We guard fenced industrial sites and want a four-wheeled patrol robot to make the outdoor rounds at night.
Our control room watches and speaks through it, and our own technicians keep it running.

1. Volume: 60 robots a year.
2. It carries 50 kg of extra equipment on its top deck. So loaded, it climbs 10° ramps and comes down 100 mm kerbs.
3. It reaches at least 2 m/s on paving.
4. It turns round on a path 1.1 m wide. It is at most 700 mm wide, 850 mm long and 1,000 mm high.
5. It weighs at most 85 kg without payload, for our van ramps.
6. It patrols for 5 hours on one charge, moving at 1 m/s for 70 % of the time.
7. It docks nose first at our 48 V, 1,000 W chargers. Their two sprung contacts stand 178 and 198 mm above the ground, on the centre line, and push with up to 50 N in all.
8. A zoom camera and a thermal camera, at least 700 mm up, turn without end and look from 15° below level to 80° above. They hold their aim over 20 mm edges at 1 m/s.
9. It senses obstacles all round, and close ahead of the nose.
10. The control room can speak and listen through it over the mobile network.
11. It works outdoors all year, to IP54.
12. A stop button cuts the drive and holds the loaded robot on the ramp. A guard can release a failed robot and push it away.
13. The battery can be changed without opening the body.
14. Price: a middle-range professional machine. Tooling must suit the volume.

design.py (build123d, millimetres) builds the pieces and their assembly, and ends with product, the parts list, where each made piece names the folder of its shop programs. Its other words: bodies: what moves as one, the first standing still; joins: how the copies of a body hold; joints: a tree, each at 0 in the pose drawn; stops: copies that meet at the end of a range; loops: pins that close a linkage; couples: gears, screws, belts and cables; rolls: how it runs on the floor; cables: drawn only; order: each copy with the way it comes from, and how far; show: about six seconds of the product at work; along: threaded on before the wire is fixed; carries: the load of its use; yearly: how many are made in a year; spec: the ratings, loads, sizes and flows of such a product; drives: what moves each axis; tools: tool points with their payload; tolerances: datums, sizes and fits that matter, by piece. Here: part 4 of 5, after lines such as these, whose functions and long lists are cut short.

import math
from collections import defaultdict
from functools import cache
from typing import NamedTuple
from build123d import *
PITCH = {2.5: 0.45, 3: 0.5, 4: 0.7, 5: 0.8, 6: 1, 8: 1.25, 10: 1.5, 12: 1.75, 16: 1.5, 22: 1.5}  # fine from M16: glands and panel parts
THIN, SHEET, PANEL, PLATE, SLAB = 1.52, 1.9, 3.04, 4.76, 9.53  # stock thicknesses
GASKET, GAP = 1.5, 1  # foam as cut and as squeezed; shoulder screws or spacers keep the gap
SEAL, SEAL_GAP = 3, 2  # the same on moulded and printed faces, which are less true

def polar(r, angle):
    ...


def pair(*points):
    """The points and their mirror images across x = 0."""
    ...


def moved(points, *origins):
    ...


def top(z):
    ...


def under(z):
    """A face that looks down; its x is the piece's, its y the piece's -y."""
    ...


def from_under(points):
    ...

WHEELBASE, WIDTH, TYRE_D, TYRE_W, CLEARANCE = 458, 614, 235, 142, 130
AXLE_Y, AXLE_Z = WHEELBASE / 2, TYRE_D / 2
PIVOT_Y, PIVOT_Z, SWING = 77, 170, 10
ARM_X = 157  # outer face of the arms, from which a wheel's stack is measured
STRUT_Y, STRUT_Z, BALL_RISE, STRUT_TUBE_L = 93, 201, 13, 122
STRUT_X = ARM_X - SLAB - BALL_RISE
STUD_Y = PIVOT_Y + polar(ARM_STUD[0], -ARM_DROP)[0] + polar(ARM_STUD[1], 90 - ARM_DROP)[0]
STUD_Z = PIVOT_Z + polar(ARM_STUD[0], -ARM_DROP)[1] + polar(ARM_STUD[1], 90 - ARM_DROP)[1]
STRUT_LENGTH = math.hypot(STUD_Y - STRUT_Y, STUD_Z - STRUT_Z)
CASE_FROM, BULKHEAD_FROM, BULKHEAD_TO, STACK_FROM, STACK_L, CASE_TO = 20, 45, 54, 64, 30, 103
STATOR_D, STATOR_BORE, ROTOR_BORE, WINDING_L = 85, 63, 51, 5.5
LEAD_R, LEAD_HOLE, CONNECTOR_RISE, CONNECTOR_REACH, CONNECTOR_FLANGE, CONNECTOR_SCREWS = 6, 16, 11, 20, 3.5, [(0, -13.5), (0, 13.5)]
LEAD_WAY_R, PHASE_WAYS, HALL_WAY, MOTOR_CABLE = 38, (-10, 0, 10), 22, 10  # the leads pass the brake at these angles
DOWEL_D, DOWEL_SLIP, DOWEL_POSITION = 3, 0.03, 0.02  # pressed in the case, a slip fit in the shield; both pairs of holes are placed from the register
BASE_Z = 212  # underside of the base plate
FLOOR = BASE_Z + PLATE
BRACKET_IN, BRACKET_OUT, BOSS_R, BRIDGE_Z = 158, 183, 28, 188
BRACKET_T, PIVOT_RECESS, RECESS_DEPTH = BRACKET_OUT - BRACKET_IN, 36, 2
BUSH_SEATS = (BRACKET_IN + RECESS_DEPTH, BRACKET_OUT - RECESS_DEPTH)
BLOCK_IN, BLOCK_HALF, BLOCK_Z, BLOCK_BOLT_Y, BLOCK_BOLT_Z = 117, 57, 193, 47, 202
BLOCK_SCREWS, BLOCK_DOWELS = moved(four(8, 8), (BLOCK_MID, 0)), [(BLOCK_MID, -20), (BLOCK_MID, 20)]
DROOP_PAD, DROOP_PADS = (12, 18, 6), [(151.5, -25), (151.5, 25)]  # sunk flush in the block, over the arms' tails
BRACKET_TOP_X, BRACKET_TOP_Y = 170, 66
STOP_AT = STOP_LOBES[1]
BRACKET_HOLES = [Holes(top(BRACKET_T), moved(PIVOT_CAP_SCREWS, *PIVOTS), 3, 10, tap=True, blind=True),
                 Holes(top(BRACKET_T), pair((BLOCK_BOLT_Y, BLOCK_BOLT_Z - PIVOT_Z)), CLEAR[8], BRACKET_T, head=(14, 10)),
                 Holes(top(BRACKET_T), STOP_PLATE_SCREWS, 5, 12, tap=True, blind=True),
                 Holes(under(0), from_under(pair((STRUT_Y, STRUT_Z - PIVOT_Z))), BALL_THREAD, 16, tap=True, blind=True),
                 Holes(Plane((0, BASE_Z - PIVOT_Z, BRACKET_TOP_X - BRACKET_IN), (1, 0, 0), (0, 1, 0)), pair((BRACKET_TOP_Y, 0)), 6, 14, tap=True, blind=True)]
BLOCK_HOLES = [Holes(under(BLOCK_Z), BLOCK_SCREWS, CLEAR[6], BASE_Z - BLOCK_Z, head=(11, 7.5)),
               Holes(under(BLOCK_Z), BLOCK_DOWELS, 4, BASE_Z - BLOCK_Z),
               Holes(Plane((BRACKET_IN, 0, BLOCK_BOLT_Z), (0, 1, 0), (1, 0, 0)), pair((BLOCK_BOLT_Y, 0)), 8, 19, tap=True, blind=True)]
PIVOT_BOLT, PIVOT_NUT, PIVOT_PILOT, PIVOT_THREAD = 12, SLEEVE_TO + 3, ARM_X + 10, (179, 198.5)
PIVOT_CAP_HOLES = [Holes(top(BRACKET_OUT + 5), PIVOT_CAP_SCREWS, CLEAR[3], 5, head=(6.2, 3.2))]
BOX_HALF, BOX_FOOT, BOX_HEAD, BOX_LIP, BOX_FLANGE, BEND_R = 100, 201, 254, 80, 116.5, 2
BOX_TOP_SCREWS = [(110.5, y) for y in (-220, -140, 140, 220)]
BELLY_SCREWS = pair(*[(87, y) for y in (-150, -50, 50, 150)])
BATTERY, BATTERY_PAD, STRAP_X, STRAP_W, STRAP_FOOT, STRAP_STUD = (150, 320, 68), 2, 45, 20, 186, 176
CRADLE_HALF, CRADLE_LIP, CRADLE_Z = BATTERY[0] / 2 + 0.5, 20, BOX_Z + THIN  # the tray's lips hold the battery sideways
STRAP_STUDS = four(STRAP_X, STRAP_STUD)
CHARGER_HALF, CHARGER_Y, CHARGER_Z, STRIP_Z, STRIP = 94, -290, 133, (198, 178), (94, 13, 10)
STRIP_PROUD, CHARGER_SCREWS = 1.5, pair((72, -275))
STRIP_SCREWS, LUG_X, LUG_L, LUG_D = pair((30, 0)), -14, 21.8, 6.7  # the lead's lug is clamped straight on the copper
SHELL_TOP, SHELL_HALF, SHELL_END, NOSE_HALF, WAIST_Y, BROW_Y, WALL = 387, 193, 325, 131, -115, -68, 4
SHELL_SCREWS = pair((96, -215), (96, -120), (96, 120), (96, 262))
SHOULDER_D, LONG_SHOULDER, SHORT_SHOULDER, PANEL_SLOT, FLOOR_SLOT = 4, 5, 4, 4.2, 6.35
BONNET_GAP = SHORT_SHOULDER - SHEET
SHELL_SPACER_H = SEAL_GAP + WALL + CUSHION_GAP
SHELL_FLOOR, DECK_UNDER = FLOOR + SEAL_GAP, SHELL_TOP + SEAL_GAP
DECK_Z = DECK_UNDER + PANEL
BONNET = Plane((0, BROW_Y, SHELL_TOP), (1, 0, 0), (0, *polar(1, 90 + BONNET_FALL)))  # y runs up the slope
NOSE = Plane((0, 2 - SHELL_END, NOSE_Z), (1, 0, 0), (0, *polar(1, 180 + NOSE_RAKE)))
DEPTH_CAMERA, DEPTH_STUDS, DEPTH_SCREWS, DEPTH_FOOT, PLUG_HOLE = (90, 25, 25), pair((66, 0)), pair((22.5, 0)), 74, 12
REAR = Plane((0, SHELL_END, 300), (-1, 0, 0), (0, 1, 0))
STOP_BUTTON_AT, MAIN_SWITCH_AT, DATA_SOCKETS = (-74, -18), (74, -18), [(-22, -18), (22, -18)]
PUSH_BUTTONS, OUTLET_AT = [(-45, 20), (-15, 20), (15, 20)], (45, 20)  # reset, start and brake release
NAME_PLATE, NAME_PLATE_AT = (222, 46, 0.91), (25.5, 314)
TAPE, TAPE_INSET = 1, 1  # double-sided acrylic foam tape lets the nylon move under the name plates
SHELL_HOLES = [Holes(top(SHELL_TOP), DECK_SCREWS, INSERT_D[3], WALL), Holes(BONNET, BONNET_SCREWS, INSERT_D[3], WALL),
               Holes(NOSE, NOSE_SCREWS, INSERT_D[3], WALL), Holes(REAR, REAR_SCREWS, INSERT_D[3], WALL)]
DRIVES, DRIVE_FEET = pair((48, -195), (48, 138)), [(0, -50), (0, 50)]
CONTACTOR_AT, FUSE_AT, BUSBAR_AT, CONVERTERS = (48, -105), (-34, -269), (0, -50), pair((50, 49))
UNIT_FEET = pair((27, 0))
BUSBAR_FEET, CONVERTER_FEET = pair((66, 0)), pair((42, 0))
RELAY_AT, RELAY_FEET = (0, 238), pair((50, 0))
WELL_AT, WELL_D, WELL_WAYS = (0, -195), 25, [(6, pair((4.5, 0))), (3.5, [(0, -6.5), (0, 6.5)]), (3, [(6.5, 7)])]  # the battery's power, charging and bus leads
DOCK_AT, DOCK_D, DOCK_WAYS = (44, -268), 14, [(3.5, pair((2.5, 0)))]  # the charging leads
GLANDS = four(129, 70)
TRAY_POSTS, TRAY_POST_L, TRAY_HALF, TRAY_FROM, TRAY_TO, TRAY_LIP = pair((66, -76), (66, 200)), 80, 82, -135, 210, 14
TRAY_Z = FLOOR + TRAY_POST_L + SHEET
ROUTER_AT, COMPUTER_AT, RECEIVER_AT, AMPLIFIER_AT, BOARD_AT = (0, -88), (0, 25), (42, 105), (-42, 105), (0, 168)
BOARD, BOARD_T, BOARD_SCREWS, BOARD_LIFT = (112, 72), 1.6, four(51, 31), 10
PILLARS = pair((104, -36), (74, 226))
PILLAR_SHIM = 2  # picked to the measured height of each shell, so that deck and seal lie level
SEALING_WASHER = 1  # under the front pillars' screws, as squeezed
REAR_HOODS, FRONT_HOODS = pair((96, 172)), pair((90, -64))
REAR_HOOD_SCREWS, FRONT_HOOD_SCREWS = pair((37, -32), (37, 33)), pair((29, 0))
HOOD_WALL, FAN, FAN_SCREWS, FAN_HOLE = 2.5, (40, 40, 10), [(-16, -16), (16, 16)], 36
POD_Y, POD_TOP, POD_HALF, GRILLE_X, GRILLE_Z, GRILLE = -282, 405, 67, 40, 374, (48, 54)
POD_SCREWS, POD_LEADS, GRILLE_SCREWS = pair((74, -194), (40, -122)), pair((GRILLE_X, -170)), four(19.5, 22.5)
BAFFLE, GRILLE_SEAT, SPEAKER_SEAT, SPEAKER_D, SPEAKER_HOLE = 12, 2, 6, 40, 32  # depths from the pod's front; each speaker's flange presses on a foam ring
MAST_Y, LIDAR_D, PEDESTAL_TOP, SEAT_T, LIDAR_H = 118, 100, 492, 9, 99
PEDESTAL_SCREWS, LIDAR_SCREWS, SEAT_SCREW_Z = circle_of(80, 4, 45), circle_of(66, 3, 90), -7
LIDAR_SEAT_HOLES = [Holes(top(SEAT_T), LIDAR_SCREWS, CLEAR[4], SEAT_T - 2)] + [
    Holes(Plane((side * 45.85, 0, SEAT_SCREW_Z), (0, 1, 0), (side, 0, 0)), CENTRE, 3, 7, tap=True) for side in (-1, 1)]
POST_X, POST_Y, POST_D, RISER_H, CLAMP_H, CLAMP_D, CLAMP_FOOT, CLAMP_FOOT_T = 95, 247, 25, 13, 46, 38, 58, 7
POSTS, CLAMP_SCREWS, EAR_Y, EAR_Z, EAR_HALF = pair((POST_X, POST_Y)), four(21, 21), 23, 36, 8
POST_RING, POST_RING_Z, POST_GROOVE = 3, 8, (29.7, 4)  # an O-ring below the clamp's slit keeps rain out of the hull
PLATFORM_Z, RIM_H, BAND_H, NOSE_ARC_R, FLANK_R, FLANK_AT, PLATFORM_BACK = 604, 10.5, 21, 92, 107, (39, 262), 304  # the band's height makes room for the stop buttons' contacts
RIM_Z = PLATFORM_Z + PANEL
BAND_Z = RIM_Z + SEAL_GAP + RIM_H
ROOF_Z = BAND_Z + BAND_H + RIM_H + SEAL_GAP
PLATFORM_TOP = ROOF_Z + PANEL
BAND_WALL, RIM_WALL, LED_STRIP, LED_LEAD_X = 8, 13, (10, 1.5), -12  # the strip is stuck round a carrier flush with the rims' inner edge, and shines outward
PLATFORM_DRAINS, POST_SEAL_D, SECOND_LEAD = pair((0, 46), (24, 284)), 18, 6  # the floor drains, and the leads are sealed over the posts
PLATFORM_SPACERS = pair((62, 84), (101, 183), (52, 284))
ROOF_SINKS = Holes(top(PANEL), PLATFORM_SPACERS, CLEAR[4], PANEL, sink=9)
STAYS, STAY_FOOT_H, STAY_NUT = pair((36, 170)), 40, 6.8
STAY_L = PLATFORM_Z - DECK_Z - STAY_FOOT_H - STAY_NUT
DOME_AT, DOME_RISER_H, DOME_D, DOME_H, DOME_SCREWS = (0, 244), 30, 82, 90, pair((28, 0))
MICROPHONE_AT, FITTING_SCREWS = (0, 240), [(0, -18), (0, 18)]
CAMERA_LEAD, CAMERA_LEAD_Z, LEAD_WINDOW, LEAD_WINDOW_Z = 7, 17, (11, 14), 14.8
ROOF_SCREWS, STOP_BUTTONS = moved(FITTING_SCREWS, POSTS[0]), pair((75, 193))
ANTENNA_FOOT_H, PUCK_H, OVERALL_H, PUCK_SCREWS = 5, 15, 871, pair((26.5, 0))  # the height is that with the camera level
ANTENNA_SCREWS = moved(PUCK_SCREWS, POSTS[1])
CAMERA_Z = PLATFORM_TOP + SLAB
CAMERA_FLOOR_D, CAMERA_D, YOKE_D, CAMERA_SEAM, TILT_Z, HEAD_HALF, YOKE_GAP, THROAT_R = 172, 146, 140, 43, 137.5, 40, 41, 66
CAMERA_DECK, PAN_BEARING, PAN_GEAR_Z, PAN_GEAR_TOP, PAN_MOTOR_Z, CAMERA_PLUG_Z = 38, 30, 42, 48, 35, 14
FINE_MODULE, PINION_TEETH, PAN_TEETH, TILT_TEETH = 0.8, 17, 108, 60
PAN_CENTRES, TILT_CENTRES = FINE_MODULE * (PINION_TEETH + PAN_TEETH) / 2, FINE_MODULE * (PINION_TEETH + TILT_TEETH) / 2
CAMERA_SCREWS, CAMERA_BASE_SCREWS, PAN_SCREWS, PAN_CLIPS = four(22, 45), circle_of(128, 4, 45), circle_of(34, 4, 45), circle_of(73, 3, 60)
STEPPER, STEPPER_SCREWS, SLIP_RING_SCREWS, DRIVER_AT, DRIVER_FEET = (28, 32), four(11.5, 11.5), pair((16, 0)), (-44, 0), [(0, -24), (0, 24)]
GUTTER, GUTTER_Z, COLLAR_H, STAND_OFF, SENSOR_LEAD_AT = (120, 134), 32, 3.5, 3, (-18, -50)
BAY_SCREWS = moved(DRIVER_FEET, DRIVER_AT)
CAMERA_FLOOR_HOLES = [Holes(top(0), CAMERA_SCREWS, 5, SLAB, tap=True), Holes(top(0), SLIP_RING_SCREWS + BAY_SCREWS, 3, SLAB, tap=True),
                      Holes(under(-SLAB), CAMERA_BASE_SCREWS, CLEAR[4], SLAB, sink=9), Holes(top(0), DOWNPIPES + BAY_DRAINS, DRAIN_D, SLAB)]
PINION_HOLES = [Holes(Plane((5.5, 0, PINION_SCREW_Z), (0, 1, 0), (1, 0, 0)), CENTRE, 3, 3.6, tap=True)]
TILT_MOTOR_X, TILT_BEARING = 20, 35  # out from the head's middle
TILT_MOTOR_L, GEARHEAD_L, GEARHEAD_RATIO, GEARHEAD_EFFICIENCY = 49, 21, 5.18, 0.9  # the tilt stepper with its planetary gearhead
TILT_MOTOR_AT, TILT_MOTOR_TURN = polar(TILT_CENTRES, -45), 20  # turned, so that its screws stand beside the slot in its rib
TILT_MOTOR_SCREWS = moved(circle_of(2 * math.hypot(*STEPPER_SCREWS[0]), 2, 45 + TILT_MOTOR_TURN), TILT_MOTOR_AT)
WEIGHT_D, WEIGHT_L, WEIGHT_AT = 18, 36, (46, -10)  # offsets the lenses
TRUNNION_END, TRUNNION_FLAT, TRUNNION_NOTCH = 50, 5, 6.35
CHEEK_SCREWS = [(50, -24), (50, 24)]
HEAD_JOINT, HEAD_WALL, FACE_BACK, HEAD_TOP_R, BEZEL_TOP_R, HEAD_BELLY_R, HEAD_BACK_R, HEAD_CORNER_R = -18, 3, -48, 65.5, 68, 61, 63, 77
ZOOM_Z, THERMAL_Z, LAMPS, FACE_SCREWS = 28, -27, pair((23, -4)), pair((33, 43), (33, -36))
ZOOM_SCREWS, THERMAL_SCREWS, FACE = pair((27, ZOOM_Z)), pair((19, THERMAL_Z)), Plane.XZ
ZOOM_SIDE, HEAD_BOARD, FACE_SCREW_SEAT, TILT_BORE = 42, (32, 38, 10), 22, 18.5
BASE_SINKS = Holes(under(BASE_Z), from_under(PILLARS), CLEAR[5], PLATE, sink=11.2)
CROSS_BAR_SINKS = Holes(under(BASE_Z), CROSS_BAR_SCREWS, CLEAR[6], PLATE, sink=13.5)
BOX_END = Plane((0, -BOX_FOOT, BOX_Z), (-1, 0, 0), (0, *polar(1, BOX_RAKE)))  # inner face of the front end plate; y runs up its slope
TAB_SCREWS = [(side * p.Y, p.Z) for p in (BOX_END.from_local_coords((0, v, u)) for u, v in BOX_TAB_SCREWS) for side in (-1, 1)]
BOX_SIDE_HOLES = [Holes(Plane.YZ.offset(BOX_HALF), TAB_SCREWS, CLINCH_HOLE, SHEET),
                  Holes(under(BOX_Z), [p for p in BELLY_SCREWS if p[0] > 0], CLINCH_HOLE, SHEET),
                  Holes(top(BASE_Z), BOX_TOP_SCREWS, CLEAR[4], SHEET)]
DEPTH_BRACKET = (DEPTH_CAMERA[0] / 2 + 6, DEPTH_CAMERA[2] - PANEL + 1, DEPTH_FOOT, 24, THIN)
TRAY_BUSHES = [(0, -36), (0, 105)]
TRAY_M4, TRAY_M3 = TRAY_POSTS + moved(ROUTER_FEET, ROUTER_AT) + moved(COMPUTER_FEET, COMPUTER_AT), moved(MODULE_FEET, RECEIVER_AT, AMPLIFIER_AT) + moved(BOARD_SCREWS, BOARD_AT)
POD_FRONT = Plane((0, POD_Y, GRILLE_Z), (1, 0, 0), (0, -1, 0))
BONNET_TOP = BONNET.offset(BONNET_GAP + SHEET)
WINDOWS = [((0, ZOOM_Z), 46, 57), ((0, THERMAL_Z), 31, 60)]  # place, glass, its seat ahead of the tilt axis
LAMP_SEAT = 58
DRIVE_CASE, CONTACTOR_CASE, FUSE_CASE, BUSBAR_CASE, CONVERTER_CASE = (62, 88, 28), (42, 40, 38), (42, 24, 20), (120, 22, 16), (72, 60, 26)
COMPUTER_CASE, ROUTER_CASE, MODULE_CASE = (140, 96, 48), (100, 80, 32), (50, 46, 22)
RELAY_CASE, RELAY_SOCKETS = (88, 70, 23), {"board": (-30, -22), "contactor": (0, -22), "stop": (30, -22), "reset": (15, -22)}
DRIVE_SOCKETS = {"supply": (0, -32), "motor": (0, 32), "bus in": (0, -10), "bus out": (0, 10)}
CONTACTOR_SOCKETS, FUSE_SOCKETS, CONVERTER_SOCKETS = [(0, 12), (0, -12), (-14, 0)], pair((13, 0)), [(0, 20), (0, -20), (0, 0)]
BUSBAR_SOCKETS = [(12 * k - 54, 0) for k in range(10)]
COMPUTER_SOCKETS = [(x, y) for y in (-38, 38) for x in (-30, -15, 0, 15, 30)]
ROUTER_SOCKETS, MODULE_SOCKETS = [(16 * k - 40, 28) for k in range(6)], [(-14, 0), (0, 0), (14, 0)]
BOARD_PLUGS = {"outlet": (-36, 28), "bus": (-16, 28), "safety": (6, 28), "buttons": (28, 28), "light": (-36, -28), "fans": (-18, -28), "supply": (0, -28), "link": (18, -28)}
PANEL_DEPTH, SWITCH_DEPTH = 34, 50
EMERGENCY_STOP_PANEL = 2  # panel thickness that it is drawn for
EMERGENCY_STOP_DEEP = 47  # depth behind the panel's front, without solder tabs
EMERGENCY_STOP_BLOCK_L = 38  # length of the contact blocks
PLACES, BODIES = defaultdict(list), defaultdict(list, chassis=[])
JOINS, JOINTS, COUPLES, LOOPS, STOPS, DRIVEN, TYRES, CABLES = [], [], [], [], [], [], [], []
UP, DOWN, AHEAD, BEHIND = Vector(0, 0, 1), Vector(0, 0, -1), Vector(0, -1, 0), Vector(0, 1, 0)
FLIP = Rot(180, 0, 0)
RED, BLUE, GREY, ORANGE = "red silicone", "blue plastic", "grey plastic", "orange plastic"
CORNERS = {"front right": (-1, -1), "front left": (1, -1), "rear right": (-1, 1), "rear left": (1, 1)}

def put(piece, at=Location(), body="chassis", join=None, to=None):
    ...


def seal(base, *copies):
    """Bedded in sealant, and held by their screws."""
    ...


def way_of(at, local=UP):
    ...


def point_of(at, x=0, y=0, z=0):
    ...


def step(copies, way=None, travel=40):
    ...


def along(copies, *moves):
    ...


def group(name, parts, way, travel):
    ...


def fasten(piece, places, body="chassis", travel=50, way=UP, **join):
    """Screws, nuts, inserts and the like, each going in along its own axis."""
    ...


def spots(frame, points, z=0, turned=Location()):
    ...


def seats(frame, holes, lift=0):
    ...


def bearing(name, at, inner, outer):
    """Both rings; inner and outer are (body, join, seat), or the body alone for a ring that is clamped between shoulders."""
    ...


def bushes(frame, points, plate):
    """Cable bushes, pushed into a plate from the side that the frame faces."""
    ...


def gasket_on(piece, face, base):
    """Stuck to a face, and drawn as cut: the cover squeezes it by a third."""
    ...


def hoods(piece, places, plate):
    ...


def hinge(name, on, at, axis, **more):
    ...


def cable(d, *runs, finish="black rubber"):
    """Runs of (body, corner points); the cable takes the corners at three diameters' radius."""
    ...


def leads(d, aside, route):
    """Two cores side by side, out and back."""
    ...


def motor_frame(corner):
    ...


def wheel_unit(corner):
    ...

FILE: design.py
def running_gear(side):
    out, hand = Vector(side, 0, 0), "left" if side > 0 else "right"
    across = lambda y, z: Location(Plane((0, y, z), (0, side, 0), out))
    face = across(0, PIVOT_Z) * Pos(0, 0, BRACKET_IN)
    mirrored = Rot(0, 0, 90 - 90 * side)
    bracket, block = put("Pivot bracket", face), put("Bracket block", mirrored)
    order, struts, stops, pads = [step(bracket)], [], [], []
    plate = put("Stop plate", face * Pos(0, 0, BRACKET_T))
    for corner, (_, end) in ((c, s) for c, s in CORNERS.items() if s[0] == side):
        name, pivot = f"{corner} arm", across(end * PIVOT_Y, PIVOT_Z)
        flat = Plane((side * (ARM_X - SLAB / 2), end * PIVOT_Y, PIVOT_Z), (0, end * (AXLE_Y - PIVOT_Y), AXLE_Z - PIVOT_Z), (end, 0, 0))
        arm = put("Swing arm", Location(flat.offset(-SLAB / 2)), name)
        pin = put("Pivot pin", pivot, name, "press", arm)
        order += [fasten("Pivot bush", [pivot * Pos(0, 0, seat) * turned], join="press", to=bracket, travel=20) for seat, turned in zip(BUSH_SEATS, (FLIP, Location()))]
        order += [*group(name, [step(arm), step(pin, -out, 60), step(put("Pivot sleeve", pivot, name), out, 45)], -out, 50),
                  fasten("Pivot washer", [pivot], name), fasten("Nut M12", [pivot * Pos(0, 0, PIVOT_NUT)], name),
                  step(put("Pivot cap", pivot), out, 20), fasten("Cap screw M3x10", seats(pivot, PIVOT_CAP_HOLES[0])),
                  *wheel_unit(corner)]
        stop = across(end * STOP_AT[0], PIVOT_Z + STOP_AT[1])
        post = put("Stop post", stop)
        buffer = put("Bump stop", stop * Pos(0, 0, 146), "chassis", "glue", post)
        pads.append(put("Droop pad", mirrored * Pos(*DROOP_PADS[end * side > 0], BLOCK_Z), join="glue", to=block))
        stops += [step(post, -out, 20), step(buffer, -out, 25), fasten("Cap screw M6x20", [stop * Pos(0, 0, BRACKET_OUT + SLAB)])]
        ball, way = Vector(side * STRUT_X, end * STRUT_Y, STRUT_Z), Vector(0, end * (STUD_Y - STRUT_Y), STUD_Z - STRUT_Z).normalized()
        strut = Location(Plane(ball, way, out))
        tube, rod = f"{corner} strut", f"{corner} strut rod"
        unit = [put("Long ball stud", strut), put("Strut tube", strut, tube), put("Strut rod", strut, rod), put("Short ball stud", strut * Pos(STRUT_LENGTH, 0, 0), name)]
        struts += [step(put("Strut spacer", across(end * STRUT_Y, STRUT_Z)), -out, 20), step(unit, -out, 45)]
        hinge(name, "chassis", (side * (BRACKET_IN + BRACKET_OUT) / 2, end * PIVOT_Y, PIVOT_Z), (end, 0, 0), range=[-SWING, SWING], holds_by=unit[1:3])
        hinge(tube, "chassis", ball, (1, 0, 0))
        JOINTS.append({"name": rod, "type": "slide", "on": tube, "moves": rod, "at": list(ball + way * STRUT_TUBE_L), "axis": list(way)})
        LOOPS.append({"between": [rod, name], "at": list(ball + way * STRUT_LENGTH), "axis": [1, 0, 0]})
        STOPS.extend([{"joint": name, "at": SWING, "between": [arm, buffer]}, {"joint": name, "at": -SWING, "between": [arm, pads[-1]]}])
    order += [*group(f"{hand} block", [step(block), step(pads, DOWN, 15)], -out, 30), fasten("Cap screw M8x30", seats(face, BRACKET_HOLES[1])),
              fasten("Dowel 4x16", spots(mirrored, BLOCK_DOWELS, FLOOR - 16.5), join="press", to=block),
              *group(f"{hand} stops", [step(plate)] + stops, out, 60),
              fasten("Cap screw M5x20", seats(face, BRACKET_HOLES[2], SLAB)), *struts]
    return [*group(f"{hand} running gear", order, DOWN, 80),
            fasten("Countersunk screw M6x16", spots(mirrored, [(BRACKET_TOP_X, y) for y in (-BRACKET_TOP_Y, BRACKET_TOP_Y)], FLOOR)),
            fasten("Cap screw M6x30", seats(mirrored, BLOCK_HOLES[0]))]


def battery_box():
    here, halves = Location(), [Location(), Rot(0, 0, 180)]
    order = []
    for k, half in enumerate(halves):
        side = put("Box side", half)
        nuts = [fasten("Clinch nut M4", [at * FLIP for at in seats(half, holes, -SHEET)], travel=10, join="press", to=side) for holes in BOX_SIDE_HOLES[:2]]
        order += group(f"box side {k + 1}", [step(side), *nuts], DOWN, 60)
    order.append(fasten("Button screw M4x6", spots(here, pair(*BOX_TOP_SCREWS), BASE_Z - SHEET, FLIP)))
    for half in halves:
        end = half * Location(BOX_END)
        order.append(step(put("Box end", end), way_of(end, DOWN), 50))
    return order


def box_end_screws(side):
    return fasten("Button screw M4x6", [Location(Plane((side * (BOX_HALF + SHEET), y, z), z_dir=(side, 0, 0))) for y, z in TAB_SCREWS], travel=12)


def battery():
    cover, tray = put("Belly cover", Pos(0, 0, CLEARANCE)), put("Battery tray", Pos(0, 0, CRADLE_Z))
    low = put("Battery pad", Pos(0, 0, CRADLE_Z), join="glue", to=tray)
    pack = put("Battery", Pos(0, 0, CRADLE_Z + BATTERY_PAD - 0.5))
    straps = [put("Battery strap", Pos(side * STRAP_X, 0, CRADLE_Z) * Rot(0, 0, 90)) for side in (-1, 1)]
    parts = [step(cover), fasten("Press stud M4x12", spots(Location(), STRAP_STUDS, CLEARANCE), way=DOWN, join="press", to=cover), step(tray, UP, 20), step(low, UP), step(pack, UP, 30),
             step(put("Battery pad", Pos(0, 0, CRADLE_Z + BATTERY_PAD - 0.5 + BATTERY[2]), join="glue", to=straps[0]), UP), step(straps, UP, 90),
             fasten("Lock nut M4", spots(Location(), STRAP_STUDS, CRADLE_Z + SHEET))]
    return group("battery", parts, DOWN, 100) + [fasten("Button screw M4x6", spots(Location(), BELLY_SCREWS, CLEARANCE, FLIP))]


def charger():
    block = put("Charging block")
    strips = [Location(Plane((0, CHARGER_Y + STRIP[2] - STRIP_PROUD, z), (1, 0, 0), AHEAD)) for z in STRIP_Z]
    parts = [step(block), fasten("Insert M4x6", spots(Location(), CHARGER_SCREWS, BASE_Z), join="press", to=block), fasten("Charging strip", strips, travel=20),
             fasten("Button screw M4x8", [seat for at in strips for seat in spots(at, STRIP_SCREWS, -3, FLIP)]),
             fasten("Charging lug", [at * Pos(LUG_X, 0) * FLIP for at in strips], travel=20), fasten("Button screw M4x6", [at * Pos(LUG_X, 0, -1) * FLIP for at in strips])]
    return group("charger", parts, AHEAD, 70) + [fasten("Button screw M4x10", spots(Location(), CHARGER_SCREWS, FLOOR))]


def unit_place(at):
    """On the base plate; the rear drives face the other way."""
    return Pos(*at, FLOOR) * Rot(0, 0, 180 * (at in DRIVES[2:]))


def electrics():
    here = Location()
    units = [("Servo drive", at, DRIVE_FEET) for at in DRIVES] + [("Contactor", CONTACTOR_AT, UNIT_FEET), ("Fuse holder", FUSE_AT, UNIT_FEET), ("Busbar", BUSBAR_AT, BUSBAR_FEET),
                                                                   ("Converter 24 V", CONVERTERS[0], CONVERTER_FEET), ("Converter 12 V", CONVERTERS[1], CONVERTER_FEET),
                                                                   ("Safety relay", RELAY_AT, RELAY_FEET)]
    board = moved(BOARD_SCREWS, BOARD_AT)
    sheet = put("Electronics tray", Pos(0, 0, TRAY_Z))
    tray = [step(sheet), bushes(Location(under(TRAY_Z - SHEET)), from_under(TRAY_BUSHES), sheet),
            step([put(piece, Pos(*at, TRAY_Z)) for piece, at in (("Router", ROUTER_AT), ("Computer", COMPUTER_AT), ("Satellite receiver", RECEIVER_AT), ("Amplifier", AMPLIFIER_AT))], UP),
            fasten("Button screw M4x8", spots(here, TRAY_M4[len(TRAY_POSTS):], TRAY_Z - SHEET, FLIP)), fasten("Standoff M3x10", spots(here, board, TRAY_Z)),
            fasten("Button screw M3x6", spots(here, TRAY_M3, TRAY_Z - SHEET, FLIP)), step(put("Power board", Pos(*BOARD_AT, TRAY_Z + BOARD_LIFT)), UP),
            fasten("Button screw M3x6", spots(here, board, TRAY_Z + BOARD_LIFT + BOARD_T))]
    return [step([put(piece, unit_place(at)) for piece, at, _ in units], UP, 60),
            fasten("Button screw M4x8", spots(here, [p for _, at, feet in units for p in moved(feet, at)], FLOOR + 3)),
            fasten("Tray standoff", spots(here, TRAY_POSTS, FLOOR)), *group("tray", tray, UP, 120), fasten("Button screw M4x8", spots(here, TRAY_POSTS, TRAY_Z))]


def shell():
    body, nose, rear = put("Shell"), Location(NOSE.offset(GAP)), Location(REAR.offset(GAP))
    parts = [step(body)] + [fasten("Insert M3x4", holes.seats(), join="press", to=body, travel=15) for holes in SHELL_HOLES]
    parts += [gasket_on(f"{name} gasket", holes.face, body) for name, holes in zip(("Deck", "Bonnet", "Nose", "Rear"), SHELL_HOLES)]
    for side in (-1, 1):
        flank = Plane((side * SHELL_HALF, *NAME_PLATE_AT), (0, 1, 0), (side, 0, 0))
        tape = put("Name plate tape", Location(flank), join="glue", to=body)
        parts += [step(tape, flank.z_dir, 10), step(put("Name plate", Location(flank.offset(TAPE)), join="glue", to=tape), flank.z_dir, 10)]
    panel, eye = put("Nose panel", nose), put("Depth camera", nose)
    seal(panel, eye)
    back = -DEPTH_BRACKET[1] - THIN
    depth = [step(put("Depth bracket", nose * FLIP)), step([eye, put("Depth camera glass", nose)], NOSE.z_dir, 30),
             fasten("Button screw M3x6", spots(nose, DEPTH_SCREWS, back, FLIP))]
    parts += [*group("nose panel", [step(panel), fasten("Press stud M3x10", spots(nose, DEPTH_STUDS, PANEL, FLIP), way=DOWN, join="press", to=panel),
                                    *group("depth camera", depth, -NOSE.z_dir, 20), fasten("Lock nut M3", spots(nose, DEPTH_STUDS, -THIN, FLIP))], NOSE.z_dir, 45),
              fasten("Black shoulder screw 4x4", SHELL_HOLES[2].seats(SHORT_SHOULDER))]
    stop = rear * Pos(*STOP_BUTTON_AT, PANEL)
    large = [("Main switch", MAIN_SWITCH_AT), ("Ethernet socket", DATA_SOCKETS[0]), ("USB socket", DATA_SOCKETS[1])]
    small = [("Push button", at) for at in PUSH_BUTTONS] + [("DC outlet", OUTLET_AT)]
    controls = [step(put("Rear panel", rear)), step([put(piece, rear * Pos(*at, PANEL)) for piece, at in large + small], BEHIND, 50),
                step([put("Emergency stop body", stop), put("Emergency stop head", stop)], BEHIND, 30),
                step(put("Emergency stop nut", rear * Pos(*STOP_BUTTON_AT, EMERGENCY_STOP_PANEL)), AHEAD, 20), step(put("Emergency stop contacts", stop), AHEAD, 20),
                fasten("Panel nut M22", spots(rear, [at for _, at in large], 0, FLIP)), fasten("Panel nut M16", spots(rear, [at for _, at in small], 0, FLIP)),
                step(put("Main switch contacts", rear * Pos(*MAIN_SWITCH_AT, PANEL)), AHEAD, 30)]
    late = [*group("rear panel", controls, BEHIND, 60), fasten("Shoulder screw 4x4", SHELL_HOLES[3].seats(SHORT_SHOULDER))]
    spacers = fasten("Shell spacer", spots(Location(), SHELL_SCREWS, FLOOR))  # they meet the shell's moulded face, so its wall's thickness does not change the squeeze
    stack = (("Shell cushion", SHELL_FLOOR + WALL), ("Washer M4", FLOOR + SHELL_SPACER_H), ("Cap screw M4x14", FLOOR + SHELL_SPACER_H + 1))
    feet = [fasten(piece, spots(Location(), SHELL_SCREWS, z), travel=220) for piece, z in stack]
    return [spacers, *group("shell", parts, UP, 200), *feet, *late]

def bonnet():
    plate, face, front = Location(BONNET.offset(BONNET_GAP)), Location(BONNET_TOP), Location(POD_FRONT)
    pod, grilles = put("Speaker pod"), pair((GRILLE_X, 0))
    horns = [step(pod), fasten("Speaker gasket", spots(front, grilles, -SPEAKER_SEAT - SEAL_GAP), join="glue", to=pod),
             fasten("Speaker", spots(front, grilles, -SPEAKER_SEAT)), fasten("Speaker grille", spots(front, grilles, -GRILLE_SEAT)),
             fasten("Tapping screw 2.9x9.5", spots(front, moved(GRILLE_SCREWS, *grilles), 0.5))]
    lid = put("Bonnet", plate)
    seal(lid, pod)
    parts = [step(lid), fasten("Speaker lead seal", spots(plate, POD_LEADS), travel=15, join="press", to=lid),
             *hoods("Front hood", spots(face, FRONT_HOODS), lid), *group("pod", horns, BONNET.z_dir, 30),
             fasten("Tapping screw 2.9x9.5", spots(plate, moved(FRONT_HOOD_SCREWS, *FRONT_HOODS) + POD_SCREWS, 0, FLIP))]
    return group("bonnet", parts, BONNET.z_dir, 40) + [fasten("Shoulder screw 4x4", SHELL_HOLES[1].seats(SHORT_SHOULDER))]


CAMERA = Pos(0, MAST_Y, CAMERA_Z)
HEAD = CAMERA * Pos(0, 0, TILT_Z)


def stepper(name, piece, holding, on, at, turn_by, gear, joint, ratio):
    """holding is the torque at the pinion, in N m."""
    motor, shaft = put(piece, at, on), put(f"{piece} shaft", at * Rot(0, 0, turn_by), name)
    pinion = put("Camera pinion", at * Rot(0, 0, turn_by), name)
    hinge(name, on, at.position, way_of(at))
    COUPLES.append({"follows": name, "drive": joint, "ratio": ratio, "between": [pinion, gear]})
    DRIVEN.append({"joint": joint, "by": [motor, shaft], "rated": round(holding / 2 * abs(ratio), 2), "peak": round(holding * abs(ratio), 2), "speed": 80 if joint == "pan" else 50})
    return {"group": name, "steps": [step([motor, shaft]), step(pinion, way_of(at), 20), fasten("Set screw M3x3", seats(at * Rot(0, 0, turn_by), PINION_HOLES[0], -0.5), name, 15)]}


def camera_head():
    face, left = HEAD * Location(FACE), Vector(1, 0, 0)
    head, bezel = put("Head shell", HEAD, "tilt"), put("Head bezel", HEAD, "tilt")
    gear = put("Tilt gear", HEAD * Location(Plane.YZ) * Rot(0, 0, -45), "pan")
    rib = HEAD * Location(Plane.YZ)
    seal(head, bezel)
    parts = [step(head), step(put("Balance weight", rib * Pos(*WEIGHT_AT), "tilt", "glue", head), AHEAD, 90),
             step(put("Home sensor", rib * Pos(0, 20, HEAD_HALF - HEAD_WALL - 3), "tilt", "glue", head), AHEAD, 60),
             stepper("tilt motor", "Geared stepper", 0.05 * GEARHEAD_RATIO * GEARHEAD_EFFICIENCY, "tilt", rib * Pos(*TILT_MOTOR_AT, TILT_MOTOR_X) * Rot(0, 0, TILT_MOTOR_TURN),
                     -45 - TILT_MOTOR_TURN, gear, "tilt", -TILT_TEETH / PINION_TEETH), step("@tilt motor", AHEAD, 80),
             fasten("Cap screw M2.5x5", spots(rib, TILT_MOTOR_SCREWS, TILT_MOTOR_X + 3), "tilt"),
             fasten("Head plug", spots(rib, TILT_MOTOR_SCREWS, HEAD_HALF - HEAD_WALL), "tilt", 10, join="press", to=head),
             along(gear, left * -2.5, (AHEAD + UP) * 3, AHEAD * 60)]
    for side in (1, -1):
        axis = HEAD * Location(Plane((0, 0, 0), DOWN, (side, 0, 0)))
        trunnion = put("Trunnion", axis, "pan", "glue" if side > 0 else None, gear)
        parts += [step(bearing("6801", axis * Pos(0, 0, TILT_BEARING), ("pan",), ("tilt", "glue", head)), left * side, 15), step(trunnion, left * side, 30)]
    zoom, thermal = (put(piece, face * Pos(0, z, -FACE_BACK), "tilt") for piece, z in (("Zoom camera", ZOOM_Z), ("Thermal camera", THERMAL_Z)))
    front = [step(bezel), step([put(piece, face * Pos(*at, seat), "tilt", "glue", bezel) for piece, (at, _, seat) in zip(("Zoom window", "Thermal window"), WINDOWS)], AHEAD, 30),
             fasten("Lamp", spots(face, LAMPS, LAMP_SEAT), "tilt", join="glue", to=bezel),
             step([zoom, thermal], BEHIND, 50), fasten("Cap screw M3x8", spots(face, ZOOM_SCREWS + THERMAL_SCREWS, -FACE_BACK - 2, FLIP), "tilt", 100),
             step(put("Head board", HEAD * Pos(0, 2, ZOOM_Z - ZOOM_SIDE / 2), "tilt", "glue", zoom), DOWN, 8)]
    parts += [*group("bezel", front, AHEAD, 80), fasten("Cap screw M3x10", spots(face, FACE_SCREWS, FACE_SCREW_SEAT), "tilt", 70)]
    return parts


def camera():
    yoke, base = put("Camera yoke", CAMERA, "pan"), put("Camera base", CAMERA)
    head = camera_head()
    caps = [put("Cheek cap", CAMERA * Rot(0, 0, a), "pan") for a in (0, 180)]  # they clamp the trunnions; the sealant in the gap under them is not drawn
    upper = [step(yoke), fasten("Insert M4x6", spots(CAMERA, PAN_SCREWS, PAN_GEAR_TOP, FLIP), "pan", join="press", to=yoke), *group("head", head, UP, 90), step(caps, UP, 80),
             fasten("Tapping screw 2.9x13", spots(CAMERA, pair(*CHEEK_SCREWS), TILT_Z - 6, FLIP), "pan", 110)]
    spindle, gear = put("Pan spindle", CAMERA, "pan"), put("Pan gear", CAMERA, "pan")
    plate, raised = put("Camera floor", CAMERA), CAMERA * Pos(0, 0, STAND_OFF)
    seal(base, plate)
    floor = [step(plate),
             fasten("Stand-off 3", spots(CAMERA, SLIP_RING_SCREWS + BAY_SCREWS), travel=15),
             step([put("Slip ring", raised), put("Slip ring rotor", raised, "pan"), put("Stepper driver", raised * Pos(*DRIVER_AT))], UP),
             fasten("Button screw M3x12", spots(raised, SLIP_RING_SCREWS, 2.5) + spots(raised, BAY_SCREWS, 3))]
    socket = CAMERA * Location(Plane((0, CAMERA_D / 2, CAMERA_PLUG_Z), (1, 0, 0), BEHIND))
    hinge("pan", "chassis", point_of(CAMERA, z=PAN_BEARING + 4), UP)
    hinge("tilt", "pan", HEAD.position, (-1, 0, 0), range=[-20, 90])
    return [step(base), fasten("Insert M4x6", spots(CAMERA, CAMERA_BASE_SCREWS, 0, FLIP), join="press", to=base),
            step(put("Camera socket", socket), BEHIND, 30), along(put("Panel nut M16", socket * Pos(0, 0, -8) * FLIP), AHEAD * 14, DOWN * 35),
            step(bearing("pan", CAMERA * Pos(0, 0, PAN_BEARING), ("pan",), ("chassis", "glue", base)), UP, 25),
            fasten("Washer M3", spots(CAMERA, PAN_CLIPS, CAMERA_DECK)), fasten("Tapping screw 2.9x9.5", spots(CAMERA, PAN_CLIPS, CAMERA_DECK + 0.8)),
            stepper("pan motor", "Stepper", 0.06, "chassis", CAMERA * Pos(PAN_CENTRES, 0, PAN_MOTOR_Z), 0, gear, "pan", -PAN_TEETH / PINION_TEETH), step("@pan motor", DOWN, 60),
            fasten("Cap screw M2.5x5", spots(CAMERA, moved(STEPPER_SCREWS, (PAN_CENTRES, 0)), CAMERA_DECK)),
            step(put("Home sensor", CAMERA * Pos(0, -40, CAMERA_DECK), join="glue", to=base), UP),
            *group("spindle", [step(spindle), step(put("Slip ring sleeve", CAMERA * Pos(0, 0, PAN_BEARING - 4), "pan", "press", spindle), DOWN, 15)], DOWN, 50), step(gear, UP, 25), *group("yoke", upper, UP, 30),
            fasten("Cap screw M4x30", spots(CAMERA, PAN_SCREWS, PAN_BEARING - 4, FLIP), "pan", 60),
            *group("camera floor", floor, DOWN, 50), fasten("Countersunk screw M4x16", seats(CAMERA, CAMERA_FLOOR_HOLES[2]))]


def post_clamp(at):
    clamp, ear = put("Post clamp", at), lambda side: at * Location(Plane((side * EAR_HALF, EAR_Y, EAR_Z), z_dir=(side, 0, 0)))
    outward = 1 if way_of(at, Vector(1, 0, 0)).X * at.position.X > 0 else -1
    return clamp, [fasten("Cap screw M5x25", [ear(outward)], travel=35), fasten("Lock nut M5", [ear(-outward)], travel=20)]


def mast():
    here, axis, seat = Location(), Pos(0, MAST_Y, DECK_Z), Pos(0, MAST_Y, PEDESTAL_TOP)
    fans, lidar, pedestal = moved(FAN_SCREWS, *REAR_HOODS), seat * Pos(0, 0, SEAT_T), put("Lidar pedestal", axis)
    dome_at = Pos(*DOME_AT, DECK_Z + DOME_RISER_H)
    deck, platform, cover = (put(piece, Pos(0, 0, z)) for piece, z in (("Deck", DECK_UNDER), ("Platform floor", PLATFORM_Z), ("Platform roof", ROOF_Z)))
    riser, bearer = put("Antenna riser", Pos(*DOME_AT, DECK_Z)), put("Lidar seat", seat)
    feet, risers = [put("Stay foot", at) for at in spots(here, STAYS, DECK_Z)], [put("Post riser", at) for at in spots(here, POSTS, DECK_Z)]
    seal(deck, pedestal, riser, *feet, *risers)
    seal(pedestal, bearer)
    parts = [step(deck), bushes(Location(under(DECK_UNDER)), from_under(POSTS + [DOME_AT]), deck), *hoods("Rear hood", spots(here, REAR_HOODS, DECK_Z), deck),
             fasten("Fan", spots(here, REAR_HOODS, DECK_UNDER), way=DOWN), fasten("Tapping screw 2.9x19", spots(here, fans, DECK_UNDER - FAN[2], FLIP)),
             *group("dome", [step(riser), step(put("Dome antenna", dome_at), UP), fasten("Panel nut M22", [dome_at * Pos(0, 0, -4) * FLIP])], UP, 40),
             fasten("Tapping screw 2.9x9.5", spots(here, moved(REAR_HOOD_SCREWS, *REAR_HOODS) + moved(DOME_SCREWS, DOME_AT), DECK_UNDER, FLIP)),
             *group("pedestal", [step(pedestal), fasten("Insert M4x6", spots(axis, PEDESTAL_SCREWS, 0, FLIP), join="press", to=pedestal),
                                 *group("lidar", [step(bearer), step([put(piece, lidar) for piece in ("Lidar base", "Lidar window", "Lidar cap")], UP),
                                                  fasten("Cap screw M4x14", spots(seat, LIDAR_SCREWS, 2, FLIP))], UP, 30),
                                 *[fasten("Countersunk screw M3x10", seats(seat, holes, LIDAR_D / 2 - 45.85)) for holes in LIDAR_SEAT_HOLES[1:]]], UP, 60),
             fasten("Button screw M4x8", spots(axis, PEDESTAL_SCREWS, -PANEL, FLIP)),
             step(feet, UP), fasten("Button screw M5x12", spots(here, STAYS, DECK_UNDER, FLIP)),
             step(risers, UP)]
    stay_z = PLATFORM_Z - STAY_L
    for k, at in enumerate(spots(here, STAYS, stay_z)):
        parts += group(f"stay {k + 1}", [step(put("Stay rod", at)), fasten("Nut M8", [at * FLIP])], UP, 40)
    bolts = [p for p in moved(CLAMP_SCREWS, *POSTS) if p not in PILLARS]
    lower = [post_clamp(at) for at in spots(here, POSTS, DECK_Z + RISER_H)]
    upper = [post_clamp(at) for at in spots(here, POSTS, PLATFORM_Z, Rot(0, 180, 0))]
    posts = [put("Post", at) for at in spots(here, POSTS, DECK_Z + RISER_H + 3)]
    rings = [put("Post O-ring", at, join="press", to=clamp) for at, (clamp, _) in zip(spots(here, POSTS, DECK_Z + RISER_H + POST_RING_Z), lower)]
    JOINS.extend([clamp, post, "clamp"] for (clamp, _), post in zip(lower + upper, posts * 2))
    for base, (clamp, _) in zip(risers + [platform] * 2, lower + upper):
        seal(base, clamp)
    under_floor = Pos(*MICROPHONE_AT, PLATFORM_Z) * FLIP
    grommets = [put(f"{hand} post seal", Pos(*at, PLATFORM_Z), join="press", to=platform) for hand, at in zip(("Right", "Left"), POSTS)]
    floor = [step(platform), step(grommets, UP, 15), step([clamp for clamp, _ in upper], DOWN),
             fasten("Button screw M5x20", spots(here, moved(CLAMP_SCREWS, *POSTS), PLATFORM_Z - CLAMP_FOOT_T, FLIP), travel=60), fasten("Lock nut M5", spots(here, moved(CLAMP_SCREWS, *POSTS), RIM_Z)),
             step(put("Microphone", under_floor), DOWN), fasten("Panel nut M16", [Pos(*MICROPHONE_AT, RIM_Z)])]
    rim = put("Platform rim", Pos(0, 0, BAND_Z) * Rot(0, 180, 0))
    band = put("Light band", Pos(0, 0, BAND_Z), join="glue", to=rim)
    crown = put("Platform rim", Pos(0, 0, BAND_Z + BAND_H), join="glue", to=band)
    carrier = put("Light carrier", Pos(0, 0, BAND_Z), join="glue", to=rim)
    light = [step(carrier), step(put("LED strip", Pos(0, 0, BAND_Z), join="glue", to=carrier), UP)]
    foot, puck = put("Antenna foot", Pos(*POSTS[1], PLATFORM_TOP)), put("Satellite antenna", Pos(*POSTS[1], PLATFORM_TOP + ANTENNA_FOOT_H))
    seal(foot, puck)
    buttons = spots(here, STOP_BUTTONS, PLATFORM_TOP)
    fitting, grommet = (put(piece, Pos(*POSTS[0], PLATFORM_TOP)) for piece in ("Cable fitting", "Camera lead seal"))
    JOINS.append([grommet, fitting, "press"])
    seal(cover, fitting, foot)
    roof = [step(cover), bushes(Location(under(ROOF_Z)), from_under(POSTS), cover), step(foot, UP), step(puck, UP),
            fasten("Cap screw M3x14", spots(here, ANTENNA_SCREWS, ROOF_Z, FLIP)),
            step([put(piece, at) for at in buttons for piece in ("Emergency stop body", "Emergency stop head")], UP, 30),
            fasten("Emergency stop nut", spots(here, STOP_BUTTONS, ROOF_Z + EMERGENCY_STOP_PANEL), way=DOWN, travel=20),
            fasten("Emergency stop contacts", buttons, way=DOWN, travel=20),
            *group("cable fitting", [step(fitting), along(grommet, AHEAD * 11.5, DOWN * 30)], UP, 30), fasten("Tapping screw 2.9x9.5", spots(here, ROOF_SCREWS, ROOF_Z, FLIP)),
            fasten("Platform spacer", spots(here, PLATFORM_SPACERS, RIM_Z), way=DOWN), fasten("Countersunk screw M4x12", seats(Pos(0, 0, ROOF_Z), ROOF_SINKS)),
            *group("camera", camera(), UP, 40), fasten("Button screw M5x12", spots(Pos(0, MAST_Y, ROOF_Z), CAMERA_SCREWS, 0, FLIP))]
    parts += [step([clamp for clamp, _ in lower], UP, 140), fasten("Button screw M5x30", spots(here, bolts, DECK_Z + RISER_H + CLAMP_FOOT_T), travel=70),
              fasten("Lock nut M5", spots(here, bolts, DECK_UNDER, FLIP)), step(rings, UP), step(posts, UP, 60), *[s for _, screws in lower for s in screws]]
    return [*group("deck", parts, UP, 60), fasten("Shoulder screw 4x5", SHELL_HOLES[0].seats(LONG_SHOULDER)),
            fasten("Sealing washer M5", spots(here, PILLARS[:2], DECK_Z)), fasten("Button screw M5x12", spots(here, PILLARS[:2], DECK_Z + SEALING_WASHER)),
            fasten("Button screw M5x30", spots(here, PILLARS[2:], DECK_Z + RISER_H + CLAMP_FOOT_T), travel=70),
            *group("platform floor", floor, UP, 70), *[s for _, screws in upper for s in screws], fasten("Button screw M4x10", spots(here, STAYS, RIM_Z)),
            gasket_on("Platform gasket", top(RIM_Z), platform), step(rim, UP, 60), *group("light", light, UP, 50), step(band, UP, 50),
            step(crown, UP), gasket_on("Platform gasket", top(ROOF_Z - SEAL_GAP), crown),
            *group("platform roof", roof, UP, 60), along([put("Button screw M4x10", at) for at in spots(here, PLATFORM_SPACERS[:2], PLATFORM_Z, FLIP)], DOWN * 30, AHEAD * 120),
            fasten("Button screw M4x10", spots(here, PLATFORM_SPACERS[2:], PLATFORM_Z, FLIP))]


ORDER = [step(put("Base plate")), step([put(f"{name} lead seal", Pos(*at, BASE_Z), join="press", to="Base plate-1") for name, at in (("Battery", WELL_AT), ("Charging", DOCK_AT))], UP, 15),
         fasten("Gland", spots(Location(), GLANDS, FLOOR)),
         step(put("Cross bar"), UP), fasten("Countersunk screw M6x16", CROSS_BAR_SINKS.seats()),
         fasten("Pillar shim", spots(Location(), PILLARS, FLOOR)), fasten("Deck pillar", spots(Location(), PILLARS, FLOOR + PILLAR_SHIM)), fasten("Countersunk screw M5x16", BASE_SINKS.seats()),
         *battery_box(), box_end_screws(-1), box_end_screws(1), *charger(), *running_gear(-1), *running_gear(1),
         gasket_on("Floor gasket", top(FLOOR), "Base plate-1") | {"travel": 200}, *electrics(), *battery(), *shell(), *bonnet(), *mast()]



def hop(d, start, end, lane, *via, finish="black rubber"):
    """From one socket up to the height lane, along it, and down into another."""
    cable(d, ("chassis", [start, *[(*p[:2], p[2] if len(p) > 2 else lane) for p in (tuple(start)[:2], *via, tuple(end)[:2])], end]), finish=finish)


def run(d, *points, finish="black rubber"):
    cable(d, ("chassis", points), finish=finish)


def sockets(at, points, case):
    return [tuple(point_of(unit_place(at), x, y, case[2] + 6)) for x, y in points]


def tray_sockets(at, points, case):
    return [(x, y, TRAY_Z + case[2] + 4) for x, y in moved(points, at)]


def rise(socket, lane):
    """The last two corners of a cable that drops into a socket."""
    return (*socket[:2], lane), socket


def behind_panel(at, lead=30, aside=0, depth=PANEL_DEPTH):
    return [tuple(REAR.from_local_coords((at[0] + aside, at[1], GAP + PANEL - depth - back))) for back in (lead, 0)]


PLUGS = {name: (BOARD_AT[0] + x, BOARD_AT[1] + y, TRAY_Z + BOARD_LIFT + BOARD_T) for name, (x, y) in BOARD_PLUGS.items()}


def power_harness():
    bus, fuse, contactor = sockets(BUSBAR_AT, BUSBAR_SOCKETS, BUSBAR_CASE), sockets(FUSE_AT, FUSE_SOCKETS, FUSE_CASE), sockets(CONTACTOR_AT, CONTACTOR_SOCKETS, CONTACTOR_CASE)
    drives = [dict(zip(DRIVE_SOCKETS, sockets(at, DRIVE_SOCKETS.values(), DRIVE_CASE))) for at in DRIVES]
    relay = dict(zip(RELAY_SOCKETS, sockets(RELAY_AT, RELAY_SOCKETS.values(), RELAY_CASE)))
    terminal, well, ((_, heavy), (_, light), (_, [gauge])) = -BATTERY[1] / 2 - 6, WELL_AT[1], WELL_WAYS
    slack = lambda x: [(1.5 * x, terminal, 161), (1.5 * x, terminal - 20, 161), (18 * x, terminal - 20, 152), (18 * x, well, 191), (x, well, 191)]  # lets the battery down
    run(6, *slack(heavy[0][0]), (heavy[0][0], well, 268), *rise(fuse[1], 268), finish=RED)
    run(6, *slack(heavy[1][0]), (heavy[1][0], well, 262), (-3, -110, 262), *rise(bus[1], 262))
    run(6, *rise(fuse[0], 287)[::-1], (-36, -20, 287), (-36, 220, 287), *behind_panel(MAIN_SWITCH_AT, 19, -8, SWITCH_DEPTH), finish=RED)
    run(6, *rise(bus[0], 279)[::-1], (-88, 20, 279), (-90, 55, 271), (-92, 190, 271), (-92, 225, 279), *behind_panel(MAIN_SWITCH_AT, 24, 8, SWITCH_DEPTH), finish=RED)
    for z, (x, y), (_, aside), lane, finish in zip(STRIP_Z, moved(DOCK_WAYS[0][1], DOCK_AT), light, (241, 247), (RED, "black rubber")):
        lug, way = CHARGER_Y + STRIP[2] - STRIP_PROUD + LUG_D / 2, math.copysign(1, aside)
        loop = [(0, well + aside, 196), (60 * way, well + 14 * way - 8, 196), (60 * way, terminal - 22, 168), (0, terminal - 22, 168 + 4 * way), (0, terminal, 168 + 4 * way)]
        run(3.5, (LUG_X + LUG_L, lug, z), (14, lug, z), (x, y, z), (x, y, lane), (3, y, lane), (0, well + aside, lane), *loop, finish=finish)
    hop(6, bus[4], contactor[0], 281, finish=RED)
    hop(6, contactor[1], bus[5], 288, finish=RED)
    for socket, drive, lane, via in zip(bus[6:], drives, (274, 273, 274, 281), ([(-12, -150)], [(86, -140)], [(-10, 110)], [(20, 110)])):
        hop(6, socket, drive["supply"], lane, *via, finish=ORANGE)
    feeds = [sockets(at, CONVERTER_SOCKETS, CONVERTER_CASE) for at in CONVERTERS]
    for socket, (_, inlet, _) in zip(bus[2:4], feeds):
        hop(4, socket, inlet, 263, finish=ORANGE)
    for (corner, (side, end)), drive, gland in zip(CORNERS.items(), drives, GLANDS):
        arm = [point_of(motor_frame(corner), r, 0, -SLAB - CONNECTOR_RISE) for r in (58, LEAD_R + CONNECTOR_REACH)]
        cable(MOTOR_CABLE, ("chassis", [*rise(drive["motor"], 283)[::-1], (*gland, 283), (*gland, 156)]), (f"{corner} arm", [(side * 133, end * 130, 134), *arm]))
    run(3.5, *rise(PLUGS["bus"], 326)[::-1], (PLUGS["bus"][0], 222, 326), (PLUGS["bus"][0], 222, 264), *rise(drives[2]["bus in"], 264), finish=BLUE)
    for a, b, via in ((2, 3, []), (3, 1, [(92, 60), (92, -150)]), (1, 0, [(0, -175, 270)])):
        hop(3.5, drives[a]["bus out"], drives[b]["bus in"], 263, *via, finish=BLUE)
    x, y = gauge[0], well + gauge[1]
    run(3, (8, terminal, 172), (8, terminal - 11, 172), (45, terminal - 11, 178), (45, y, 202), (x, y, 202), (x, y, 231), (-9, y + 25, 238), (-9, y + 25, 263), *rise(drives[0]["bus out"], 263), finish=BLUE)
    hop(3, relay["contactor"], contactor[2], 293, finish=GREY)
    run(3.5, *rise(PLUGS["safety"], 326)[::-1], (PLUGS["safety"][0], 232, 326), (-8, 232, 276), *rise(relay["board"], 276), finish=GREY)
    run(3.5, *rise(relay["stop"], 288)[::-1], *behind_panel((STOP_BUTTON_AT[0], STOP_BUTTON_AT[1] + 6), 24, 5, EMERGENCY_STOP_DEEP), finish=RED)
    run(2.5, *rise(relay["reset"], 304)[::-1], *behind_panel(PUSH_BUTTONS[0]), finish=GREY)
    return feeds


def signal_harness(feeds):
    router, computer = tray_sockets(ROUTER_AT, ROUTER_SOCKETS, ROUTER_CASE), tray_sockets(COMPUTER_AT, COMPUTER_SOCKETS, COMPUTER_CASE)
    receiver, amplifier = (tray_sockets(at, MODULE_SOCKETS, MODULE_CASE) for at in (RECEIVER_AT, AMPLIFIER_AT))
    (_, ahead), (_, aft) = TRAY_BUSHES
    for feed, x, y, socket, lane in ((feeds[0][0], 0, aft, PLUGS["supply"], 330), (feeds[0][2], -5, ahead, router[0], 352), (feeds[1][2], 5, ahead, computer[4], 366)):
        run(4, *rise(feed, 268)[::-1], (x, y, 268), (x, y, lane), *rise(socket, lane), finish=ORANGE)
    hop(4, router[5], computer[3], 372, finish=BLUE)
    hop(3, computer[8], PLUGS["link"], 362, finish=GREY)
    hop(3, computer[9], receiver[1], 362)
    hop(3, computer[5], amplifier[1], 362)
    for at, plug, aside in ((PUSH_BUTTONS[1], "buttons", 2.5), (PUSH_BUTTONS[2], "buttons", -2.5), (OUTLET_AT, "outlet", 0)):
        run(2.5, *rise((PLUGS[plug][0] + aside, *PLUGS[plug][1:]), 334)[::-1], *behind_panel(at), finish=GREY)
    for at, socket, lane in zip(DATA_SOCKETS, (router[4], computer[6]), (379, 366)):
        back, end = behind_panel(at, 18)
        run(4, end, back, (*back[:2], lane), *rise(socket, lane), finish=BLUE)
    for x, y in REAR_HOODS:
        side = math.copysign(1, x)
        run(3, *rise((PLUGS["fans"][0] + 1.6 * side, *PLUGS["fans"][1:]), 340)[::-1], (side * 56, y - 12, DECK_UNDER - 5), (x - side * FAN[0] / 2, y - 12, DECK_UNDER - 5))
    lens = [tuple(NOSE.from_local_coords((0, 0, GAP - DEPTH_BRACKET[1] - back))) for back in (0, 26)]
    run(4, *lens, (0, -240, 325), (0, -140, 362), (0, -100, 366), *rise(computer[2], 366))
    for side, bush in zip((-1, 1), POD_LEADS):
        hole = [tuple(BONNET.from_local_coords((*bush, z))) for z in (24, -14)]
        run(2.5, (side * GRILLE_X, POD_Y + 20, hole[0][2]), *hole, (side * 58, -130, 358), (side * 58, 60, 358), *rise((amplifier[0][0] + 1.5 * side, *amplifier[0][1:]), 358), finish=GREY)
    run(5, (0, MAST_Y, PEDESTAL_TOP + SEAT_T), (0, MAST_Y, 373), *rise(router[2], 373), finish=BLUE)
    run(4, (*DOME_AT, DECK_Z + DOME_RISER_H - 14), (*DOME_AT, 366), (10, 150, 366), *rise(router[3], 366))
    (right, y), (left, _) = POSTS
    run(CAMERA_LEAD, point_of(CAMERA, 0, CAMERA_D / 2 + 44, CAMERA_PLUG_Z), (0, 300, CAMERA_Z + CAMERA_PLUG_Z), (right, 300, PLATFORM_TOP + CAMERA_LEAD_Z), (right, y, PLATFORM_TOP + CAMERA_LEAD_Z), (right, y, 366), (-84, 200, 366), *rise(router[1], 366))
    lit, behind = BAND_Z + BAND_H / 2, y + SECOND_LEAD
    run(3, (LED_LEAD_X, PLATFORM_BACK - RIM_WALL, lit), (LED_LEAD_X, 268, lit), (right, behind, lit), (right, behind, 345), (-88, 205, 345), *rise(PLUGS["light"], 345), finish=GREY)
    run(3, (left, y, PLATFORM_TOP + ANTENNA_FOOT_H), (left, y, 350), *rise(receiver[2], 350))
    (side, edge), level = STOP_BUTTONS[1], PLATFORM_TOP - 28
    edge += EMERGENCY_STOP_BLOCK_L / 2  # the roof's stop buttons are wired in series with the rear one
    run(3, (5 - side, edge, level), (5 - side, edge + 12, level), (side - 5, edge + 12, level), (side - 5, edge, level), finish=RED)
    run(3, (side + 5, edge, level), (side + 5, edge + 12, level), (left + SECOND_LEAD, y, level), (left + SECOND_LEAD, y, 276),
        *behind_panel((STOP_BUTTON_AT[0], STOP_BUTTON_AT[1] - 6), 24, -5, EMERGENCY_STOP_DEEP), finish=RED)
    run(3, (*MICROPHONE_AT, PLATFORM_Z + 14), (*MICROPHONE_AT, RIM_Z + 28), (left, behind, RIM_Z + 28), (left, behind, 342), (88, 200, 342), *rise(amplifier[2], 342), finish=GREY)


def camera_harness():
    base = lambda *points: ("chassis", [point_of(CAMERA, *p) for p in points])
    head = lambda *points: ("tilt", [point_of(HEAD, *p) for p in points])
    edge, cheek = DRIVER_AT[0] + 12, -TRUNNION_END - 11
    cable(3, base((0, CAMERA_D / 2 - 16, CAMERA_PLUG_Z), (0, 38, CAMERA_PLUG_Z), (-20, 14, 8), (edge, 14, 8)), finish=BLUE)
    cable(3, base((edge, 0, 9), (-11, 0, 9)), finish=GREY)
    leads(1.6, (0, 0, 1.5), base((edge, -14, 8), (-15, -24, 8), (18, -24, 8), (26, -8, 8), (PAN_CENTRES - STEPPER[0] / 2, -8, 8)))
    over, low = CAMERA_DECK + COLLAR_H + 3, CAMERA_DECK + 1.8
    cable(1.2, base((DRIVER_AT[0], -12, STAND_OFF + 12), (DRIVER_AT[0], -12, 22), (*SENSOR_LEAD_AT, 22), (*SENSOR_LEAD_AT, over), (-10, -51, over), (0, -52, low), (0, -45, low)), finish=GREY)
    side, front, low = HEAD_BOARD[0] / 2, 2 - HEAD_BOARD[1] / 2, ZOOM_Z - ZOOM_SIDE / 2 - HEAD_BOARD[2]  # the head board's faces
    cable(3.5, ("pan", [point_of(CAMERA, *p) for p in ((0, 0, STAND_OFF + 32), (0, 0, 58), (cheek, 0, 58), (cheek, 0, TILT_Z))]), head((-side, 0, 0)))
    cable(3, head((3, -6, low), (3, -6, THERMAL_Z), (3, FACE_BACK + 30, THERMAL_Z)), finish=BLUE)
    cable(2, head((0, front + HEAD_BOARD[1], 3), (0, 44, 8), (0, 44, 22), (0, FACE_BACK + 82, 22)), finish=BLUE)
    motor = Vector(TILT_MOTOR_AT) - Vector(polar(STEPPER[0] / 2, TILT_MOTOR_TURN))
    leads(1.6, (1.5, 0, 0), head((-6, 0, low), (-6, 0, motor.Y - 3), (-6, motor.X, motor.Y)))
    cable(1.2, head((side, -12, 2), (22, -12, 2), (25, -30, 2), (35.5, -30, 20), (35.5, -4, 20)), finish=GREY)
    for x, z in LAMPS:
        leads(1, (0, 0, 1.2), head((x / 4, front, -1), (x / 4, -26, -1), (x, -36, z), (x, -LAMP_SEAT, z)))


signal_harness(power_harness())
camera_harness()


def copies(piece, shape):
    return [at * shape for at in PLACES[piece]]


def made(name, material, finish, **more):
    return name, {"folder": name.lower().replace(" ", "_"), "material": material, "finish": finish, **more}


def bought(name, what, material, finish, grams, **more):
    return name, {"bought": what, "material": material, "finish": finish, "grams": grams, **more}


def standard(name, what, **more):
    return name, {"bought": what, **({"finish": "stainless steel", "material": STAINLESS} if "screw" in name or "nut" in name.lower() else {}), **more}

def thread(d, start, end, male=False):
    return {"male": male, "d": d, "pitch": PITCH[d], "from": list(start), "to": list(end)}


def shoulder_screw(name, length, finish):
    what = f"button-head shoulder screw M3, shoulder {SHOULDER_D} x {length}, thread 4 long, hexagon socket, {finish}"
    return bought(name, what, STAINLESS, finish, 1.1, threads=[thread(3, (0, 0, -length), (0, 0, -length - 4), True)])


def tapped(d, points, depth, z=0):
    return [thread(d, (x, y, z), (x, y, z + depth)) for x, y in points]


def dowelled(holes, register):
    """A motor part's dowel holes, placed from its joint face and from a point on its register."""
    return {"general": "ISO 2768-mK", "datums": [[STATOR_D / 2 + 5.5, 0, CASE_TO], [register / 2, 0, CASE_TO - 1]],
            "features": [{"at": list(holes.face.from_local_coords((x, y, -2))), "size": "H7", "position": DOWEL_POSITION} for x, y in holes.at]}


ALUMINIUM, STAINLESS = "aluminium 6061-T6", "stainless steel 304"
CLINCH_STEEL = "precipitation-hardened stainless steel A286"  # harder than the 304 sheet that nuts and studs are pressed into
MOTOR = "frameless torque motor 85 x 30, bore 51, 48 V 500 W, 3 N m at 1620 rpm, Hall sensors"
BRAKE = "spring-applied servo brake 3.2 N m, 24 V 8 W, bore 10, 71 x 19, three holes on 65"
TYRE = "chevron-lug tyre 235 x 142 for a 144 rim, with foam insert"
# A strut works on a lever of 34.5 against the wheel's 152: it bears 410 N empty, and 1000 N at 3.5 of the arm's 10 degrees. With 50 kg aboard, the payload kit's struts take its place: 950 N at 203, and at most 2800 N at 197
STRUT = ("spring strut 8/19 with a progressive disc stack, oil damper and rebound buffer, length 210, stroke 15, "
         "410 N at 203, 1000 N at 201 and 2800 N at 197, ball sockets 13 and M10 studs of class 10.9")
DEPTH = "stereo depth camera 90 x 25 x 25, USB 5 V 3 W"
STOP = "emergency stop button 22 mm, 30 mm head, twist release, 2 NC"
ISOLATOR = "battery isolator switch 22 mm, 58 V 100 A, with its contact block"
LIDAR = "16-channel 3D lidar 100 x 99, PoE 11 W"
NEEDLES = "drawn cup needle bearing HK1012, 10 x 14 x 12"
STEPPER_MOTOR = "NEMA stepper motor 11, 28 x 32, 0.06 N m, 0.67 A, shaft 5 cut to 13 with a flat"
